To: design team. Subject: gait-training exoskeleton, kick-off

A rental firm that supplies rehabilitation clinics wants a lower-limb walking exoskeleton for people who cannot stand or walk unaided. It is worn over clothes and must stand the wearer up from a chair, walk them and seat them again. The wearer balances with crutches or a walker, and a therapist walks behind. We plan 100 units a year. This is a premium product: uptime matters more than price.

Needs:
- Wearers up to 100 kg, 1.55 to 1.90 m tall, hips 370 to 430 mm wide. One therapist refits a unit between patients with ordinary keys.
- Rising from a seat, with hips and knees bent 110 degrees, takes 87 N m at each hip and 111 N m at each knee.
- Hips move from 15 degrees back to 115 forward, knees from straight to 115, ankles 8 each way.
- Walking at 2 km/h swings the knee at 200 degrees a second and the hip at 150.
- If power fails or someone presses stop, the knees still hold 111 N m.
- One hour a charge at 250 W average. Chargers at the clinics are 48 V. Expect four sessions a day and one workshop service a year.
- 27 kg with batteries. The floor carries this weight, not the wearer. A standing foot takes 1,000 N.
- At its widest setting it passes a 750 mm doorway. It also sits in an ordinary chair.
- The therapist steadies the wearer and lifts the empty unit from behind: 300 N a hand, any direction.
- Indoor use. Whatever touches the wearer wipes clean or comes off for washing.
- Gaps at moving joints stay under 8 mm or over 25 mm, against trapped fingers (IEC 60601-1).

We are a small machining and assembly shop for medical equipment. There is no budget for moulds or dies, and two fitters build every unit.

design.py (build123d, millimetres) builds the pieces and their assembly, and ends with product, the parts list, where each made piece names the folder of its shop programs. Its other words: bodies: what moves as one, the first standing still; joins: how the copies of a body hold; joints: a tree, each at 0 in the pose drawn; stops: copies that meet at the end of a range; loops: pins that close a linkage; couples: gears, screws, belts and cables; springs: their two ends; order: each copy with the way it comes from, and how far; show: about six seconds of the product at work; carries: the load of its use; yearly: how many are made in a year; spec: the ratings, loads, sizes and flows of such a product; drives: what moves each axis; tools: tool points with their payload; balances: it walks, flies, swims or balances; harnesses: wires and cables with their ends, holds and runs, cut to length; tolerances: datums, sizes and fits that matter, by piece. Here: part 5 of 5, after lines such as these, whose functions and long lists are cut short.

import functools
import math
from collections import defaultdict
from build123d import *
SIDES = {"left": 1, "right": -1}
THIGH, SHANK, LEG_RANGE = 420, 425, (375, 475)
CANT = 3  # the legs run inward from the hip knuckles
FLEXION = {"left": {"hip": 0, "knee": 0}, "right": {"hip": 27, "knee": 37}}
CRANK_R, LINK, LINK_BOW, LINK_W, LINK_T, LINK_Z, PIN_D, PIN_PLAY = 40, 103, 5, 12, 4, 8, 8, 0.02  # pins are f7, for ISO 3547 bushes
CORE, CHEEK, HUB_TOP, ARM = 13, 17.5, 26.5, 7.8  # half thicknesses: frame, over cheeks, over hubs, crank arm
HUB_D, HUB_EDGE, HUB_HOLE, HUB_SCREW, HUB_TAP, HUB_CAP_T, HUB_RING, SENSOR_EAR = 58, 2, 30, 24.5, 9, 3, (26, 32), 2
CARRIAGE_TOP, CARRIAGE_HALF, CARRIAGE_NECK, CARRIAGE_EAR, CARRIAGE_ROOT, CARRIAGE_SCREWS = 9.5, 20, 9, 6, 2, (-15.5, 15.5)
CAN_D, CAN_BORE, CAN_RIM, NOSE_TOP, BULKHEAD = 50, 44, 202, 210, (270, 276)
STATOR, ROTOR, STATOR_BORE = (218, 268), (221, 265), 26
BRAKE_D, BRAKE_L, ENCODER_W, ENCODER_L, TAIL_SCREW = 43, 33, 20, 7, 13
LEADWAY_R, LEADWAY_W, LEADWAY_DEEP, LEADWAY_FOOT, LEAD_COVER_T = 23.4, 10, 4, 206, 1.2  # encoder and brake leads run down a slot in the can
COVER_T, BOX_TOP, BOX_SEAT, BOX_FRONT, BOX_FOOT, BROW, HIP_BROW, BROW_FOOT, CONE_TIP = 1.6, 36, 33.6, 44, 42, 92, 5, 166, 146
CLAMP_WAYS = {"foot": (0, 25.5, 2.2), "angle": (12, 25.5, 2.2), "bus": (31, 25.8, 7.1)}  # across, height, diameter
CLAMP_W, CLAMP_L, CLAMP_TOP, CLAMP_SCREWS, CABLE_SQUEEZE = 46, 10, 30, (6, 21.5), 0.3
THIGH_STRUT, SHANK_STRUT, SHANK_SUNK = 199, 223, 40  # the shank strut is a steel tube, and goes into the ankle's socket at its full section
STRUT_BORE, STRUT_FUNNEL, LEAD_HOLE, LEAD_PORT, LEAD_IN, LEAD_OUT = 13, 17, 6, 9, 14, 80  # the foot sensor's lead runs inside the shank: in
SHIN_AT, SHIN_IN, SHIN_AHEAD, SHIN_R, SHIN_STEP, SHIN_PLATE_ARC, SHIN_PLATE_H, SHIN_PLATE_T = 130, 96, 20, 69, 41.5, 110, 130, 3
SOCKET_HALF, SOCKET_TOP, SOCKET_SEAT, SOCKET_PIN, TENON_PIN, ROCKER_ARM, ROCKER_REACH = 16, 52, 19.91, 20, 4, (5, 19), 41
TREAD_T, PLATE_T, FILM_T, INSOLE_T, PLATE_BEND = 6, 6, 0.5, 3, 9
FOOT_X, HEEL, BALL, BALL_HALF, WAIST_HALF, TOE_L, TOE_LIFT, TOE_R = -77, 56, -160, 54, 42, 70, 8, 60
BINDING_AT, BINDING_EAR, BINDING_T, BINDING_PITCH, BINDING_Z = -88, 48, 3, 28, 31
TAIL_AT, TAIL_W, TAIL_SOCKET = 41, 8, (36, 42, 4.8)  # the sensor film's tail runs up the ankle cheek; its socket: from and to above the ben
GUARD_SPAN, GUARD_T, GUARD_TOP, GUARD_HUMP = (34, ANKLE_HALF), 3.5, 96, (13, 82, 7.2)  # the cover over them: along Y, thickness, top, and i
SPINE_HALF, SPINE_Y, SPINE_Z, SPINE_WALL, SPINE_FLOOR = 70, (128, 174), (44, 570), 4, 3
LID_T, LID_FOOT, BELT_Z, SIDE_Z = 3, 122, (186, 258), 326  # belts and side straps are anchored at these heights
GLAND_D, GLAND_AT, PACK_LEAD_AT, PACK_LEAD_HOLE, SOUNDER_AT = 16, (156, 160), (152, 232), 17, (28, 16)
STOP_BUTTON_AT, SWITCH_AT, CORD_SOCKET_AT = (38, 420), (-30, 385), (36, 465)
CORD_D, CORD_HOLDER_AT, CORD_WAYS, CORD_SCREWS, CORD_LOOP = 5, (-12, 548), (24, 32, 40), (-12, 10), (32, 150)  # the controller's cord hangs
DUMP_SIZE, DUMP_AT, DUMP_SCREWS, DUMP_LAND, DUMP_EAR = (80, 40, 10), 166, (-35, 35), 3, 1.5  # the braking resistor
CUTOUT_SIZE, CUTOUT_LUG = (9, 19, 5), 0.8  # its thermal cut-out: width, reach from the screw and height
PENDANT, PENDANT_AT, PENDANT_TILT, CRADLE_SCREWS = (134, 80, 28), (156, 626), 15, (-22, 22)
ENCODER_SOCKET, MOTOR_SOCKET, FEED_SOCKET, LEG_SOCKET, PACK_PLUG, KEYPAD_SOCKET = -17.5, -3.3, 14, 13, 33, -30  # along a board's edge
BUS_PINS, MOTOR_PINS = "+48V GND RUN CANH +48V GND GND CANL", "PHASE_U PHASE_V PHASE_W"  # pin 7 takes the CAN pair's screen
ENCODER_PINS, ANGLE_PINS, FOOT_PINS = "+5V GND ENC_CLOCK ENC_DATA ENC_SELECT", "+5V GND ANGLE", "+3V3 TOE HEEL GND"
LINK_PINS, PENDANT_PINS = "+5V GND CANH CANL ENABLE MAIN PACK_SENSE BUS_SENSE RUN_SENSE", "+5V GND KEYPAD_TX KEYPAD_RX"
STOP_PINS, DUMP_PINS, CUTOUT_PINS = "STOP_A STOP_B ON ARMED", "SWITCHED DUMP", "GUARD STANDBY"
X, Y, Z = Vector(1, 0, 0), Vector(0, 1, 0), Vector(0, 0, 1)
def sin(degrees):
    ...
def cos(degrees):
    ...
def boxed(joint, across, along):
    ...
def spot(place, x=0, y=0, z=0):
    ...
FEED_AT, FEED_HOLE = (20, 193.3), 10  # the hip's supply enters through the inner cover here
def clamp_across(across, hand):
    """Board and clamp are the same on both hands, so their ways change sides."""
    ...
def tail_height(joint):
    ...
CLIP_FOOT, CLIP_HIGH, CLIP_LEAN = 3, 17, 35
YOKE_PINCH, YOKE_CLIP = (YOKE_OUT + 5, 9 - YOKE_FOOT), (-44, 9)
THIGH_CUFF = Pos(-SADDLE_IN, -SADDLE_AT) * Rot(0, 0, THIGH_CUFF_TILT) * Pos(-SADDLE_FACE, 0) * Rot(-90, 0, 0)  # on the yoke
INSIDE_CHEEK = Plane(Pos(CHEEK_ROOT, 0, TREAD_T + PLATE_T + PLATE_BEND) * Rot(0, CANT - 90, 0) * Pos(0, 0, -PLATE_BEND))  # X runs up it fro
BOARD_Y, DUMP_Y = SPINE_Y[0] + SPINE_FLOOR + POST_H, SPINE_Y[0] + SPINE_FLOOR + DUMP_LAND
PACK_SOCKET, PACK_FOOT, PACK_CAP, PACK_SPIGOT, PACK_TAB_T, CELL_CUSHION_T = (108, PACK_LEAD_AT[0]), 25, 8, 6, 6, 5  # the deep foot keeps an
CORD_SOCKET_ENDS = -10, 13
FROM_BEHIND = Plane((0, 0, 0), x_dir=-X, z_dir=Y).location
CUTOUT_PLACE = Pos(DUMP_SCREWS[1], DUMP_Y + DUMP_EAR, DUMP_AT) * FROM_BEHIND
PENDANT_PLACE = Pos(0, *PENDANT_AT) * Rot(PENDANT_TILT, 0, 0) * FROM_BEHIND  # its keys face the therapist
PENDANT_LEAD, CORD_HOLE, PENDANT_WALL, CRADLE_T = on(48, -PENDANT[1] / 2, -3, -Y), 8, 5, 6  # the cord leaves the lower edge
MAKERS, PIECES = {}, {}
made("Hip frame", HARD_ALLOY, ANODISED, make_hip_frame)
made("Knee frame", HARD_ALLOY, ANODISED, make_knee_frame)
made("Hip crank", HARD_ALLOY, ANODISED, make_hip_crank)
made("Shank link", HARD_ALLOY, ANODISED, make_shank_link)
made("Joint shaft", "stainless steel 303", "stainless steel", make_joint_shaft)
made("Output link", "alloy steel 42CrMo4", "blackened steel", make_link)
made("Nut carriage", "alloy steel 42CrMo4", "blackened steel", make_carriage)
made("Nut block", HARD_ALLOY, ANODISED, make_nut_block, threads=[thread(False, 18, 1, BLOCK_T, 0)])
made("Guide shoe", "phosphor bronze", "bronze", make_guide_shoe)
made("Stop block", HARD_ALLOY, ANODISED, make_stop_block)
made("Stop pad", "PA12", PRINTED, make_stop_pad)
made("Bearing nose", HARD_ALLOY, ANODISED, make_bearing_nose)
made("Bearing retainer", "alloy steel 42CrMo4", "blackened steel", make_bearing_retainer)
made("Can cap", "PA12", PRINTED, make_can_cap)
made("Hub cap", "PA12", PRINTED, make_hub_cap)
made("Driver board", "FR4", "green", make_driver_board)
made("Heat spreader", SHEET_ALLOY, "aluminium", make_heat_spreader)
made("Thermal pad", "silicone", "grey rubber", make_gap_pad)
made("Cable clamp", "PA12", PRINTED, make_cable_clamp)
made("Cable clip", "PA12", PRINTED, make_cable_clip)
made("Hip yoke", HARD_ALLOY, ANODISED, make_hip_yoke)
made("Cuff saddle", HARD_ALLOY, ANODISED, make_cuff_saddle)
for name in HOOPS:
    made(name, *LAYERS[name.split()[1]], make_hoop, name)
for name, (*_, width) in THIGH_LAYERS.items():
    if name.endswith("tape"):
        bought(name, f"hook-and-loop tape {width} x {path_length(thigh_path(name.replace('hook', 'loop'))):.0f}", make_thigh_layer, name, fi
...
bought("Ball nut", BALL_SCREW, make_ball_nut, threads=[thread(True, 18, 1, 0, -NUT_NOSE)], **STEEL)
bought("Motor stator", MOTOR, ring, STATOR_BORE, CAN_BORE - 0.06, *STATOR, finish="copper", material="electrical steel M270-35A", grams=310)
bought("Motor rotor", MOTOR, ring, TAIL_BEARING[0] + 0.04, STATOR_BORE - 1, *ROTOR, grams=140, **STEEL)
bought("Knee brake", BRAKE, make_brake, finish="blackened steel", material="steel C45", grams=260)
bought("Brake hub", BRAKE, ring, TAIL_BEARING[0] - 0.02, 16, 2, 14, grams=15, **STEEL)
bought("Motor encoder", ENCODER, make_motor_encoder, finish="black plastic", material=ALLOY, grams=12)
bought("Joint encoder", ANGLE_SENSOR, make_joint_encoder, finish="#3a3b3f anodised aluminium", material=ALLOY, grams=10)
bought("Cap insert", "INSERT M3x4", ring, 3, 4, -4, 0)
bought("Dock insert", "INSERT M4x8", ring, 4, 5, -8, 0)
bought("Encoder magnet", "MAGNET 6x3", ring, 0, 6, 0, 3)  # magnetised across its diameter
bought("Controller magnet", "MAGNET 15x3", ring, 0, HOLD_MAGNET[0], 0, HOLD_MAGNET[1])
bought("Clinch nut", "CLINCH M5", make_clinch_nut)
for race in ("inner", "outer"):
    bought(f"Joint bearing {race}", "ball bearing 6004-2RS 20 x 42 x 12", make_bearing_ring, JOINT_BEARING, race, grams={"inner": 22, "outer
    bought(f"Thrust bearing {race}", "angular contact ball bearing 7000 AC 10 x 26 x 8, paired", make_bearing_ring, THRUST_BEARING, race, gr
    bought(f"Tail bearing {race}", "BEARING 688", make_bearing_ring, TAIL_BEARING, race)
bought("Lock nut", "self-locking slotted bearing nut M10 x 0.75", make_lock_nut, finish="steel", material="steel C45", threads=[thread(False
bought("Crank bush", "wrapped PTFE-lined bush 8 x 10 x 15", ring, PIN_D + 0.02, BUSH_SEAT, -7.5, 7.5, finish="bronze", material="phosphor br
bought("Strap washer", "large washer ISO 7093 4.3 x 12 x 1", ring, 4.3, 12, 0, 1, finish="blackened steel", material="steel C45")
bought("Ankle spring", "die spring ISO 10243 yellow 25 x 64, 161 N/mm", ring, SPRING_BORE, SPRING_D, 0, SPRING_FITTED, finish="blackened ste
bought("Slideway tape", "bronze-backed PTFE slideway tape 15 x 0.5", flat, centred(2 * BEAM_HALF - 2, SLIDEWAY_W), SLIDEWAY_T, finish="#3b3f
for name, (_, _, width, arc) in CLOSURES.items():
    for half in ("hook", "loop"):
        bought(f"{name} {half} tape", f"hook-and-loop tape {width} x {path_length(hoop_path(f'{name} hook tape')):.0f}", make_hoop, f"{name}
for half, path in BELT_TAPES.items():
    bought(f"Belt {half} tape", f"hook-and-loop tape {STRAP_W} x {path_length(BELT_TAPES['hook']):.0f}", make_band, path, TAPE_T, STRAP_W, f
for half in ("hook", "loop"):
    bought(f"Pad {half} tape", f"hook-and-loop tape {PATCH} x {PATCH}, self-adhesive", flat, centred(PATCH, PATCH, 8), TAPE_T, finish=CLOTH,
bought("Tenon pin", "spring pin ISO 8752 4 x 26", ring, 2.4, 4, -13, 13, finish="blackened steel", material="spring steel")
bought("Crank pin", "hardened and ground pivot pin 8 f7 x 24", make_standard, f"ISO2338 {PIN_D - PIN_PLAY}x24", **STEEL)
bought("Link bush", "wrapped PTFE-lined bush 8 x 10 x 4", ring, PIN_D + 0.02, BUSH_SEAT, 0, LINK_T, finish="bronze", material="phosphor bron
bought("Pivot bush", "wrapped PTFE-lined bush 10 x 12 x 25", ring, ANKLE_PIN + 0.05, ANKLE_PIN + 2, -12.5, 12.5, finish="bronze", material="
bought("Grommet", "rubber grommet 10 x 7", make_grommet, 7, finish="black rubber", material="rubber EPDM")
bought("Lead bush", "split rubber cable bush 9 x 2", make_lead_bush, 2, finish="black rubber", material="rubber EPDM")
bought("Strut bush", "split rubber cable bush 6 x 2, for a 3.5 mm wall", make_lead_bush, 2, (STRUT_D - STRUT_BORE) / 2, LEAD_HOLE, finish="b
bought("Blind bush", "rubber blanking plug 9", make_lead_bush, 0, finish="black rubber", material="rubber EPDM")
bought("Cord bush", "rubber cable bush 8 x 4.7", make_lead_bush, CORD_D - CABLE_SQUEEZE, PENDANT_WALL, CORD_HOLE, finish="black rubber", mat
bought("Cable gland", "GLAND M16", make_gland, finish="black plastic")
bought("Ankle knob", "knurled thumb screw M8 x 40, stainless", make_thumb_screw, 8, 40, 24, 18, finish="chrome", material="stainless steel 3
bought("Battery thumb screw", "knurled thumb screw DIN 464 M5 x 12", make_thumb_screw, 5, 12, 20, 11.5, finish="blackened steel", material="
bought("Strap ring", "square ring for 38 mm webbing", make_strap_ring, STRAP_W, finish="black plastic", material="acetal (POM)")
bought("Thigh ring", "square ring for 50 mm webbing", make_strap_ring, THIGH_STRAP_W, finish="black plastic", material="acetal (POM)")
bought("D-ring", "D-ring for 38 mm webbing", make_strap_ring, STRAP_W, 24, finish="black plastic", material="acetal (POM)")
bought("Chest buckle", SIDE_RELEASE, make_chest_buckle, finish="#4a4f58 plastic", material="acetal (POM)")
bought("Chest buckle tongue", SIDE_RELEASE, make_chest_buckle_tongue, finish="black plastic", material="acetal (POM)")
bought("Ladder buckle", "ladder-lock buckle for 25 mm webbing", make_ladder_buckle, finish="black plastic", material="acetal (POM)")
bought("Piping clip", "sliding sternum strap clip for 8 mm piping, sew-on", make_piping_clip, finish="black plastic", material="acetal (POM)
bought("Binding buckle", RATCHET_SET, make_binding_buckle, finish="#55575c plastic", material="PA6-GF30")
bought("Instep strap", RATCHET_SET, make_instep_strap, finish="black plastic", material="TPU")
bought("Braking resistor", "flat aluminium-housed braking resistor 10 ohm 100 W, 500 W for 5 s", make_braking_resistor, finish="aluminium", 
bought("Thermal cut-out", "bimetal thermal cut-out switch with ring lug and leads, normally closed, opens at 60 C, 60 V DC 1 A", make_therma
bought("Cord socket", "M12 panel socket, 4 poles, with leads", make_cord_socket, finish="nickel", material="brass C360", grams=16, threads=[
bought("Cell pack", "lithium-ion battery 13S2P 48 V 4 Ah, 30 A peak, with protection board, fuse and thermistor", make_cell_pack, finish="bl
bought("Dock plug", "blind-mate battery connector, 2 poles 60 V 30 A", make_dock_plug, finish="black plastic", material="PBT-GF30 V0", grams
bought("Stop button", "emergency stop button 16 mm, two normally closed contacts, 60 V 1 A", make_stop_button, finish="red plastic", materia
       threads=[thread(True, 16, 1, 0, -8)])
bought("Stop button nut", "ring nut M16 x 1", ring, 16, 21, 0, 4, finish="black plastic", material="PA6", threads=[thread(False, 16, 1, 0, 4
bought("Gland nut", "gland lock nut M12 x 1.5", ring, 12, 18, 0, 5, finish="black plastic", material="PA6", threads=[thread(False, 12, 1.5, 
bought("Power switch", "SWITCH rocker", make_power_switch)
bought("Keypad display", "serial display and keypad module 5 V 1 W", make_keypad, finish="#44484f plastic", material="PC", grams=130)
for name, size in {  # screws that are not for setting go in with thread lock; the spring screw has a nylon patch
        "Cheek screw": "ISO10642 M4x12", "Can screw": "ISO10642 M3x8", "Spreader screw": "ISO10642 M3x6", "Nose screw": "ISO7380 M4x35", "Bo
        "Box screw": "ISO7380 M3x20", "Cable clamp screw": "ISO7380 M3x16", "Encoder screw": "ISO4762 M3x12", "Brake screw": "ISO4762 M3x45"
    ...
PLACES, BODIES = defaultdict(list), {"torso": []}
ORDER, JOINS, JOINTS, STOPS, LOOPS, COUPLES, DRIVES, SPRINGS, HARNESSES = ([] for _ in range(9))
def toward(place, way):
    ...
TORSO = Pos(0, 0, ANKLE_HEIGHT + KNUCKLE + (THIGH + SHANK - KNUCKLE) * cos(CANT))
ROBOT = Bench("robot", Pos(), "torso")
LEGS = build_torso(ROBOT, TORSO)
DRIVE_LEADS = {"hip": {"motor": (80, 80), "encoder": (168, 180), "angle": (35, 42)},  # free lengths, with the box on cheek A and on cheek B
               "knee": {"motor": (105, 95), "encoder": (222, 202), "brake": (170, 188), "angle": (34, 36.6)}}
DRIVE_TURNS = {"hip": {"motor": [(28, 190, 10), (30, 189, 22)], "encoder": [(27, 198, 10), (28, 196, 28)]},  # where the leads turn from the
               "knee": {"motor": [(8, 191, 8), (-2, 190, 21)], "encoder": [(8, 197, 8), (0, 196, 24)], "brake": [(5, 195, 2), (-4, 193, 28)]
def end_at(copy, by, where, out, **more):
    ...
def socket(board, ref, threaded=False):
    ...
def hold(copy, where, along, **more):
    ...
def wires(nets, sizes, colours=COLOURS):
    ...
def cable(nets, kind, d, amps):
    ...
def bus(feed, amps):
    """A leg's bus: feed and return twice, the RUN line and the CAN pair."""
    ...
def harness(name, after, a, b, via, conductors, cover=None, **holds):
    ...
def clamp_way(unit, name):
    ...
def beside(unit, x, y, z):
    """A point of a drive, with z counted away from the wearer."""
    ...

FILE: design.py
def wire_drive(unit):
    name, joint, motor, board, driver, out = (unit[key] for key in ("name", "joint", "motor", "board", "driver", "out"))
    length, turns = {run: pair[out < 0] for run, pair in DRIVE_LEADS[joint].items()}, {run: [beside(unit, *p) for p in points] for run, points in DRIVE_TURNS[joint].items()}

    def down_the_can(side):
        """Along the can's lead way, and out through the nose's notch."""
        return [spot(motor, -r, side, z) for r, z in ((LEADWAY_R, STATOR[1]), (LEADWAY_R, sum(STATOR) / 2), (LEADWAY_R, STATOR[0]), (20, LEADWAY_FOOT), (20.5, CAN_RIM - 2), (27, 197.5))]

    harness(f"{name} motor", unit["clamp"], end_at(unit["stator"], "lead", motor * Pos(-16.3, 0, STATOR[0]), -Z, row=toward(motor, Y), pitch=2.1), socket(driver, "J3", True),
            [length["motor"], spot(motor, -16.5, 0, 200), spot(motor, -24, 0, 192), *turns["motor"], spot(board, MOTOR_SOCKET, 62, 25)],
            wires(MOTOR_PINS, [("AWG16 PTFE", 14)] * 3, ("brown", "black", "grey")))
    harness(f"{name} motor encoder", unit["clamp"], end_at(unit["encoder"], "lead", motor * Pos(-ENCODER_W / 2, -1.6, tail_height(joint) + ENCODER_L - 2), -X), socket(driver, "J4", True),
            [length["encoder"], *down_the_can(-1.6), *turns["encoder"], spot(board, ENCODER_SOCKET, 60, 26)], cable(ENCODER_PINS, "5x0.05 screened cable", 2.2, 0.03))
    if unit["brake"]:
        harness(f"{name} brake", unit["clamp"], end_at(unit["brake"], "lead", motor * Pos(-BRAKE_D / 2, 1.8, BULKHEAD[1] + 8) * Rot(0, 15, 0), -Z, row=toward(motor, Y), pitch=0.9), socket(driver, "J1", True),
                [length["brake"], *down_the_can(1.8), *turns["brake"], spot(board, FEED_SOCKET, 64, 28)],
                {"wires": [["RUN", "a.1", "b.3", "AWG26 PTFE red", 0.33], ["BRAKE", "a.2", "b.7", "AWG26 PTFE black", 0.33]]}, "twisted")
    aim = -math.degrees(math.atan2(*boxed(joint, clamp_across(CLAMP_WAYS["angle"][0], out), BOX_FOOT - 8)))
    outlet = unit["frame"] * Rot(0, 0, aim) * Pos(0, HUB_HOLE / 2 + 1.45, out * (HUB_TOP + 1.4))
    harness(f"{name} joint encoder", unit["clamp"], end_at(unit["sensor"], "lead", outlet, Y), socket(driver, "J5"), [length["angle"], "clamp", 23],
            cable(ANGLE_PINS, "3x0.05 cable", CLAMP_WAYS["angle"][2], 0.02), clamp=hold(unit["clamp"], clamp_way(unit, "angle"), Y))


def wire_leg(leg, k):
    side, hip, knee, foot = leg["side"], leg["hip"], leg["knee"], leg["foot"]
    s, last, eye = SIDES[side], leg["key"], Pos(YOKE_CLIP[1], 0, CLIP_HIGH)
    for unit in (hip, knee):
        wire_drive(unit)
    harness(f"{side} battery", "Computer board-1", end_at(f"Dock plug-{k}", "lead", TORSO * Pos(s * (PACK_SOCKET[0] - 15), *PACK_LEAD_AT), X * -s, row=tuple(Y), pitch=3),
            socket("Power board-1", f"J{k}"), [90, spot(TORSO, s * 60, *PACK_LEAD_AT), spot(TORSO, s * 36, 145, 244)], wires(f"GND PACK{k}", [("AWG16 silicone", 10)] * 2, ("black", "red")))
    harness(f"{side} hip bus", last, {**socket("Power board-1", f"J{k + 2}", True), "keyed": "labelled; both sockets carry the same bus"}, socket(hip["driver"], "J1", True),
            [156, spot(TORSO, s * 20, 150, 192), "gland", 165, spot(TORSO, s * 145, 140, 135), "grommet", 75 + 10 * s, beside(hip, *FEED_AT, 8), spot(hip["board"], FEED_SOCKET, 66, 25)],
            bus(f"LEG{k}>+48V", 10.4), "braid",
            gland=hold(f"Cable gland-{k}", TORSO * Pos(s * (SPINE_HALF + 15), *GLAND_AT), X * s),
            grommet=hold(hip["grommet"], hip["frame"] * Pos(*FEED_AT, -s * (CHEEK + 1)), Z * s))
    harness(f"{side} knee bus", last, socket(hip["driver"], "J2"), socket(knee["driver"], "J2"),
            [17, "hip", 200, beside(hip, 15, -30, 52), "yoke", 268, beside(knee, -62, 215, 50), beside(knee, 10, 180, 52),
             "thigh", 235 + 20 * s, beside(knee, 110, 60, 42), beside(knee, 60, 5, 38), "knee", 17],
            bus("+48V", 5.2), "braid", hip=hold(hip["clamp"], clamp_way(hip, "bus"), -Y),
            yoke=hold(leg["clip"], leg["clip at"] * eye, Y * s), thigh=hold(knee["clip"], knee["clip at"] * eye, Y * s), knee=hold(knee["clamp"], clamp_way(knee, "bus"), Y))
    lead = CLAMP_WAYS["foot"][2]
    strut_top = SOCKET_TOP + SHANK_STRUT - SHANK
    coil = [spot(leg["shank"], s * 8 * cos(45 * n), 8 * sin(45 * n), 7 - LEAD_OUT - 3.4 * n) for n in range(18, 2, -1)]  # takes up the shank's length setting
    # The lead is drawn through the open strut and the open sleeve before they are slid together, and is plugged at both ends.
    cheek = foot["sole"] * Pos(s * INSIDE_CHEEK.origin.X, TAIL_AT, INSIDE_CHEEK.origin.Z) * Rot(0, s * CANT, 0)
    tail = cheek * Pos(-s * (TAIL_SOCKET[2] + FILM_T) / 2, 0, TAIL_SOCKET[1])
    harness(f"{side} foot sensor", f"@{side} knee drive", end_at(foot["sensor"], "JST GH 4", tail, Z, row=toward(tail, Y), after=foot["bush"], fitted_in_place=True), socket(knee["driver"], "J6", True),
            [45, "ankle", 95, spot(foot["ankle"], -s * 34, 18, 62), "strut", 354, *(spot(leg["shank"], 0, 0, strut_top - z) for z in (200, 100, 0)), *coil, "shank", 155 + 5 * s, beside(knee, 0, -20, 36), "knee", 23],
            cable(FOOT_PINS, "4x0.05 robot cable", lead, 0.01),
            ankle=hold(foot["cover"], cheek * Pos(-s * (lead - CABLE_SQUEEZE) / 2, 0, (GUARD_HUMP[1] + GUARD_TOP) / 2), Z, after=foot["cover"]),
            strut=hold(foot["bush"], foot["bush at"] * Pos(0, 0, -0.75), -Z, after=foot["bush"]), shank=hold(leg["bush"], leg["bush at"] * Pos(0, 0, -0.75), Z, after=leg["bush"]),
            knee=hold(knee["clamp"], clamp_way(knee, "foot"), Y))


def wire_torso():
    lid, last = TORSO * Pos(0, SPINE_Y[1] + LID_T, 0) * FROM_BEHIND, LEGS[-1]["key"]
    harness("board link", "Computer board-1", socket("Power board-1", "J5"), socket("Computer board-1", "J1"), [112, spot(TORSO, 0, 146, 420)],
            wires(LINK_PINS, [("AWG26 PTFE", 0.5)] * 2 + [("AWG26 PTFE", 0.05)] * 7), "sleeve")
    harness("braking resistor", "Computer board-1", end_at("Braking resistor-1", "lead", TORSO * Pos(0, DUMP_Y + DUMP_SIZE[2] / 2, DUMP_AT + DUMP_SIZE[1] / 2), Z, row=tuple(X), pitch=3),
            socket("Power board-1", "J8"), [175, spot(TORSO, 0, 150, 250), spot(TORSO, -22, 166, 305)], wires(DUMP_PINS, [("AWG20 silicone", 5.8)] * 2, ("white", "blue")), "twisted")
    harness("thermal cut-out", "Computer board-1", end_at("Thermal cut-out-1", "lead", TORSO * CUTOUT_PLACE * Pos(0, CUTOUT_SIZE[1], CUTOUT_SIZE[2] / 2), Y, row=tuple(X), pitch=3),
            socket("Power board-1", "J9"), [150, spot(TORSO, 46, 136, 215), spot(TORSO, 49, 137, 245), spot(TORSO, 48, 158, 285)], wires(CUTOUT_PINS, [("AWG24 silicone", 0.7)] * 2, ("red", "orange")), "twisted")
    harness("stop button", last, end_at("Stop button-1", "solder", lid * Pos(*STOP_BUTTON_AT, -19), -Z, row=tuple(X), pitch=3.5), socket("Power board-1", "J6"),
            [120, spot(TORSO, -22, 138, 432), spot(TORSO, -12, 145, 405)], wires(STOP_PINS, [("AWG24 silicone", 0.01)] * 2 + [("AWG24 silicone", 0.6)] * 2, ("yellow", "white", "red", "orange")), "twisted")
    harness("power switch", last, end_at("Power switch-1", "solder", lid * Pos(*SWITCH_AT, -17.1), -Z, row=tuple(X), pitch=7), socket("Power board-1", "J7"),
            [120, spot(TORSO, 46, 140, 405), spot(TORSO, 30, 138, 418), spot(TORSO, 15, 142, 400)], wires("STANDBY ON", [("AWG24 silicone", 0.7)] * 2, ("red", "orange")), "twisted")
    inner, outer = (lid * Pos(*CORD_SOCKET_AT, z) for z in CORD_SOCKET_ENDS)
    harness("cord socket", last, end_at("Cord socket-1", "lead", inner, -Z, row=tuple(X), pitch=1.5), socket("Computer board-1", "J2"),
            [130, spot(TORSO, -10, 145, 450), spot(TORSO, 22, 145, 440)], wires(PENDANT_PINS, [("AWG26 PTFE", 0.2)] * 4), "twisted")
    ways, (r, drop) = [lid * Pos(*CORD_HOLDER_AT, z) for z in CORD_WAYS], CORD_LOOP
    hank = [step for k, way in enumerate(ways[:2]) for step in (f"way {k}", 380, *(spot(way, x, y, 4) for x, y in ((-r, -r), (-r, r - drop), (0, -drop), (r, r - drop), (r, -r))))]
    outlet = TORSO * PENDANT_PLACE * PENDANT_LEAD
    harness("hand controller", "@hand controller", end_at("Keypad display-1", "lead", outlet * Pos(0, 0, 15 - PENDANT[1] / 2), Z), end_at("Cord socket-1", "M12 4", outer, Z, row=tuple(X), fitted_in_place=True),
            [23.3, "bush", 105, *hank, "way 2", 330, spot(ways[2], -r, -r, 10), spot(ways[2], -10, -75, 60)], cable(PENDANT_PINS, "4x0.14 cable", CORD_D, 0.2),
            bush=hold("Cord bush-1", outlet * Pos(0, 0, -1.75), Z), **{f"way {k}": hold("Cord holder-1", way, -X) for k, way in enumerate(ways)})


for number, leg_ in enumerate(LEGS, 1):
    wire_leg(leg_, number)
wire_torso()


def stride(left, right):
    """Hip, knee and ankle of each leg, as angles from standing."""
    return {"seconds": 0.7, "move": {f"{side} {joint}": angle - FLEXION[side].get(joint, 0)
                                     for side, leg in zip(SIDES, (left, right)) for joint, angle in zip(("hip", "knee", "ankle"), leg)}}


STANCE, SWING, REACH, TRAIL, LIFT, MARCH = (0, 0, 0), (27, 50, 5), (26, 6, 0), (-12, 4, 10), (2, 48, 10), (80, 90, 0)
STEPS = [(TRAIL, REACH), (LIFT, (12, 8, 0)), (SWING, STANCE), (REACH, TRAIL), ((12, 8, 0), LIFT), (STANCE, SWING), (STANCE, MARCH), (MARCH, STANCE), (STANCE, SWING)]


def copies(piece):
    shape = MAKERS[piece]()
    return [where * shape for where in PLACES[piece]]


if __name__ == "__main__":
    assembly = Compound(children=[
        *copies("Hip frame"),  # Hip frame
        *copies("Knee frame"),  # Knee frame
        *copies("Hip crank"),  # Hip crank
        *copies("Shank link"),  # Shank link
        *copies("Joint shaft"),  # Joint shaft
        *copies("Output link"),  # Output link
        *copies("Nut carriage"),  # Nut carriage
        *copies("Nut block"),  # Nut block
        *copies("Guide shoe"),  # Guide shoe
        *copies("Stop block"),  # Stop block
        *copies("Stop pad"),  # Stop pad
        *copies("Bearing nose"),  # Bearing nose
        *copies("Bearing retainer"),  # Bearing retainer
        *copies("Can cap"),  # Can cap
        *copies("Hub cap"),  # Hub cap
        *copies("Driver board"),  # Driver board
        *copies("Heat spreader"),  # Heat spreader
        *copies("Thermal pad"),  # Thermal pad
        *copies("Cable clamp"),  # Cable clamp
        *copies("Cable clip"),  # Cable clip
        *copies("Hip yoke"),  # Hip yoke
        *copies("Cuff saddle"),  # Cuff saddle
        *copies("Shin facing"),  # Shin facing
        *copies("Shin liner"),  # Shin liner
        *copies("Shin plate"),  # Shin plate
        *copies("Calf facing"),  # Calf facing
        *copies("Calf liner"),  # Calf liner
        *copies("Shin cuff"),  # Shin cuff
        *copies("Shin edging"),  # Shin edging
        *copies("Shin strap"),  # Shin strap
        *copies("Thigh cuff"),  # Thigh cuff
        *copies("Thigh strap"),  # Thigh strap
        *copies("Thigh edging"),  # Thigh edging
        *copies("Thigh plate"),  # Thigh plate
        *copies("Thigh liner"),  # Thigh liner
        *copies("Thigh facing"),  # Thigh facing
        *copies("Front liner"),  # Front liner

        *copies("Front facing"),  # Front facing
        *copies("Thigh tab hook tape"),  # Thigh tab hook tape
        *copies("Thigh tab loop tape"),  # Thigh tab loop tape
        *copies("Thigh liner hook tape"),  # Thigh liner hook tape
        *copies("Thigh liner loop tape"),  # Thigh liner loop tape
        *copies("Shin bow"),  # Shin bow
        *copies("Ankle frame"),  # Ankle frame
        *copies("Ankle stop pad"),  # Ankle stop pad
        *copies("Ankle plate"),  # Ankle plate
        *copies("Ankle rocker"),  # Ankle rocker
        *copies("Spring seat"),  # Spring seat
        *copies("Foot binding"),  # Foot binding
        *copies("Pelvic beam"),  # Pelvic beam
        *copies("Beam cap"),  # Beam cap
        *copies("Hip slide"),  # Hip slide
        *copies("Spine"),  # Spine
        *copies("Spine lid"),  # Spine lid
        *copies("Back plate"),  # Back plate
        *copies("Handle"),  # Handle
        *copies("Cell cushion"),  # Cell cushion
        *copies("Power board"),  # Power board
        *copies("Diode thermal pad"),  # Diode thermal pad
        *copies("Computer board"),  # Computer board
        *copies("Controller case"),  # Controller case
        *copies("Controller cradle"),  # Controller cradle
        *copies("Cord holder"),  # Cord holder
        *copies("Back pad"),  # Back pad
        *copies("Back pad cover"),  # Back pad cover
        *copies("Back cushion"),  # Back cushion
        *copies("Back cushion cover"),  # Back cushion cover
        *copies("Sacral pad"),  # Sacral pad
        *copies("Sacral pad cover"),  # Sacral pad cover
        *copies("Hip pad"),  # Hip pad
        *copies("Hip pad cover"),  # Hip pad cover
        *copies("Torso wrap"),  # Torso wrap
        *copies("Wrap edging"),  # Wrap edging
        *copies("Wrap seam"),  # Wrap seam
        *copies("Lumbar seam"),  # Lumbar seam
        *copies("Torso belt"),  # Torso belt
        *copies("Belt tab"),  # Belt tab
        *copies("Chest strap"),  # Chest strap
        *copies("Strap doubler"),  # Strap doubler
        *copies("Side strap"),  # Side strap
        *copies("Lift strap"),  # Lift strap
        *copies("Side buckle loop"),  # Side buckle loop
        *copies("Lift buckle loop"),  # Lift buckle loop
        *copies("Chest loop"),  # Chest loop
        *copies("Shin tab"),  # Shin tab
        *copies("Thigh tab"),  # Thigh tab
        *copies("Cheek A"),  # Cheek A
        *copies("Hip cheek A"),  # Hip cheek A
        *copies("Inner cover A"),  # Inner cover A
        *copies("Outer cover A"),  # Outer cover A
        *copies("Hip inner cover A"),  # Hip inner cover A
        *copies("Hip outer cover A"),  # Hip outer cover A
        *copies("Cheek B"),  # Cheek B
        *copies("Hip cheek B"),  # Hip cheek B
        *copies("Inner cover B"),  # Inner cover B
        *copies("Outer cover B"),  # Outer cover B
        *copies("Hip inner cover B"),  # Hip inner cover B
        *copies("Hip outer cover B"),  # Hip outer cover B
        *copies("Binding edging A"),  # Binding edging A
        *copies("Binding edging B"),  # Binding edging B
        *copies("Thigh strut left"),  # Thigh strut left
        *copies("Shank strut left"),  # Shank strut left
        *copies("Footplate left"),  # Footplate left
        *copies("Tread left"),  # Tread left
        *copies("Insole left"),  # Insole left
        *copies("Battery case left"),  # Battery case left
        *copies("Battery cap left"),  # Battery cap left
        *copies("Battery dock left"),  # Battery dock left
        *copies("Shoulder strap left"),  # Shoulder strap left
        *copies("Shoulder pad left"),  # Shoulder pad left
        *copies("Shoulder facing left"),  # Shoulder facing left
        *copies("Strap piping left"),  # Strap piping left
        *copies("Shoulder edging left"),  # Shoulder edging left
        *copies("Sensor cover left"),  # Sensor cover left
        *copies("Foot sensor left"),  # Foot sensor left
        *copies("Thigh strut right"),  # Thigh strut right
        *copies("Shank strut right"),  # Shank strut right
        *copies("Footplate right"),  # Footplate right
        *copies("Tread right"),  # Tread right
        *copies("Insole right"),  # Insole right
        *copies("Battery case right"),  # Battery case right
        *copies("Battery cap right"),  # Battery cap right
        *copies("Battery dock right"),  # Battery dock right
        *copies("Shoulder strap right"),  # Shoulder strap right
        *copies("Shoulder pad right"),  # Shoulder pad right
        *copies("Shoulder facing right"),  # Shoulder facing right
        *copies("Strap piping right"),  # Strap piping right
        *copies("Shoulder edging right"),  # Shoulder edging right
        *copies("Sensor cover right"),  # Sensor cover right
        *copies("Foot sensor right"),  # Foot sensor right
        *copies("Hip motor can"),  # Hip motor can
        *copies("Hip lead cover"),  # Hip lead cover
        *copies("Hip ball screw"),  # Hip ball screw
        *copies("Knee motor can"),  # Knee motor can
        *copies("Knee lead cover"),  # Knee lead cover
        *copies("Knee ball screw"),  # Knee ball screw
        *copies("Ball nut"),  # Ball nut
        *copies("Motor stator"),  # Motor stator
        *copies("Motor rotor"),  # Motor rotor
        *copies("Knee brake"),  # Knee brake
        *copies("Brake hub"),  # Brake hub
        *copies("Motor encoder"),  # Motor encoder
        *copies("Joint encoder"),  # Joint encoder
        *copies("Cap insert"),  # Cap insert
        *copies("Dock insert"),  # Dock insert
        *copies("Encoder magnet"),  # Encoder magnet
        *copies("Controller magnet"),  # Controller magnet
        *copies("Clinch nut"),  # Clinch nut
        *copies("Joint bearing inner"),  # Joint bearing inner
        *copies("Thrust bearing inner"),  # Thrust bearing inner
        *copies("Tail bearing inner"),  # Tail bearing inner
        *copies("Joint bearing outer"),  # Joint bearing outer
        *copies("Thrust bearing outer"),  # Thrust bearing outer
        *copies("Tail bearing outer"),  # Tail bearing outer
        *copies("Lock nut"),  # Lock nut
        *copies("Crank bush"),  # Crank bush
        *copies("Strap washer"),  # Strap washer
        *copies("Ankle spring"),  # Ankle spring
        *copies("Slideway tape"),  # Slideway tape
        *copies("Shin tab hook tape"),  # Shin tab hook tape
        *copies("Shin tab loop tape"),  # Shin tab loop tape
        *copies("Shin cuff hook tape"),  # Shin cuff hook tape
        *copies("Shin cuff loop tape"),  # Shin cuff loop tape
        *copies("Shin liner hook tape"),  # Shin liner hook tape
        *copies("Shin liner loop tape"),  # Shin liner loop tape
        *copies("Belt hook tape"),  # Belt hook tape
        *copies("Belt loop tape"),  # Belt loop tape
        *copies("Belt lap tape"),  # Belt lap tape
        *copies("Pad hook tape"),  # Pad hook tape
        *copies("Pad loop tape"),  # Pad loop tape
        *copies("Tenon pin"),  # Tenon pin
        *copies("Crank pin"),  # Crank pin
        *copies("Link bush"),  # Link bush
        *copies("Pivot bush"),  # Pivot bush
        *copies("Grommet"),  # Grommet
        *copies("Lead bush"),  # Lead bush
        *copies("Strut bush"),  # Strut bush
        *copies("Blind bush"),  # Blind bush
        *copies("Cord bush"),  # Cord bush
        *copies("Cable gland"),  # Cable gland
        *copies("Ankle knob"),  # Ankle knob
        *copies("Battery thumb screw"),  # Battery thumb screw
        *copies("Strap ring"),  # Strap ring
        *copies("Thigh ring"),  # Thigh ring
        *copies("D-ring"),  # D-ring
        *copies("Chest buckle"),  # Chest buckle
        *copies("Chest buckle tongue"),  # Chest buckle tongue
        *copies("Ladder buckle"),  # Ladder buckle
        *copies("Piping clip"),  # Piping clip
        *copies("Binding buckle"),  # Binding buckle
        *copies("Instep strap"),  # Instep strap
        *copies("Braking resistor"),  # Braking resistor
        *copies("Thermal cut-out"),  # Thermal cut-out
        *copies("Cord socket"),  # Cord socket
        *copies("Cell pack"),  # Cell pack
        *copies("Dock plug"),  # Dock plug
        *copies("Stop button"),  # Stop button
        *copies("Stop button nut"),  # Stop button nut
        *copies("Gland nut"),  # Gland nut
        *copies("Power switch"),  # Power switch
        *copies("Keypad display"),  # Keypad display
        *copies("Cheek screw"),  # Cheek screw
        *copies("Can screw"),  # Can screw
        *copies("Spreader screw"),  # Spreader screw
        *copies("Nose screw"),  # Nose screw
        *copies("Board screw"),  # Board screw
        *copies("Panel screw"),  # Panel screw
        *copies("Box screw"),  # Box screw
        *copies("Cable clamp screw"),  # Cable clamp screw
        *copies("Encoder screw"),  # Encoder screw
        *copies("Brake screw"),  # Brake screw
        *copies("Plate screw"),  # Plate screw
        *copies("Binding screw"),  # Binding screw
        *copies("Bow screw"),  # Bow screw
        *copies("Beam screw"),  # Beam screw
        *copies("Sleeve clamp screw"),  # Sleeve clamp screw
        *copies("Spine screw"),  # Spine screw
        *copies("Yoke clamp screw"),  # Yoke clamp screw
        *copies("Slide screw"),  # Slide screw
        *copies("Handle screw"),  # Handle screw
        *copies("Abduction clamp screw"),  # Abduction clamp screw
        *copies("Width clamp screw"),  # Width clamp screw
        *copies("Key screw"),  # Key screw
        *copies("Swivel screw"),  # Swivel screw
        *copies("Spring screw"),  # Spring screw
        *copies("Knob nut"),  # Knob nut
        *copies("Abduction nut"),  # Abduction nut
        *copies("Abduction washer"),  # Abduction washer
        *copies("Dowel"),  # Dowel
        *copies("Width stop screw"),  # Width stop screw
        *copies("Cover screw"),  # Cover screw
        *copies("Anchor screw"),  # Anchor screw
        *copies("Cuff screw"),  # Cuff screw
        *copies("Harness screw"),  # Harness screw
        *copies("Knuckle pin"),  # Knuckle pin
        *copies("Ankle pin"),  # Ankle pin
        *copies("Saddle screw"),  # Saddle screw
        *copies("Carriage screw"),  # Carriage screw
        *copies("Resistor screw"),  # Resistor screw
        *copies("Strap stud"),  # Strap stud
        *copies("Strap nut"),  # Strap nut
    ])

product = {
    "name": "Lower-limb walking exoskeleton", "yearly": 100,
    "balances": True,  # it walks, but the wearer keeps the balance, with crutches or a walker
    "pieces": PIECES, "bodies": BODIES, "joins": JOINS, "joints": JOINTS, "stops": STOPS, "loops": LOOPS, "couples": COUPLES,
    "drives": DRIVES, "springs": SPRINGS, "harnesses": HARNESSES, "order": ORDER + ROBOT.steps,
    "tools": [  # each leg swings the limb of a wearer of 100 kg: thigh, shank and foot
        {"on": copy, "at": spot(where), "payload_kg": kg} for k, leg in enumerate(LEGS, 1) for copy, where, kg in (
            (f"Thigh cuff-{k}", leg["yoke"] * THIGH_CUFF, 10),
            (f"Shin plate-{k}", leg["shank"] * Pos(-SIDES[leg["side"]] * SHIN_IN, -SHIN_AHEAD, -SHIN_AT - SHIN_STEP), 4.6),
            (f"Insole {leg['side']}-1", leg["foot"]["sole"] * Pos(SIDES[leg["side"]] * FOOT_X, BINDING_AT, TREAD_T + PLATE_T + FILM_T + INSOLE_T), 1.4))],
    "tolerances": {"together": [["Ankle rocker", f"Shank strut {side}"] for side in SIDES],
                   "Nut carriage": {"general": "ISO 2768-mK", "datums": [[10, CARRIAGE_TOP, 0], [0, 7, ARM]],
                                    "features": [{"at": [0, 0, end * (LINK_Z + LINK_T / 2)], "d": PIN_D - PIN_PLAY, "size": [-0.008, 0.007], "position": 0.02, "ra": 0.4} for end in (1, -1)]}},
    "show": [stride(*legs) for legs in STEPS],
    "carries": [{"on": ["Insole left-1"], "newtons": 1000}],  # a wearer of 100 kg on the stance foot
    "spec": {"grams": 27000, "volts": 48, "watts": 250, "run_hours": 1,
             "loads": [{"joint": "left hip", "newton_metres": 87}, {"joint": "left knee", "newton_metres": 111}]},  # rising from a seat
}
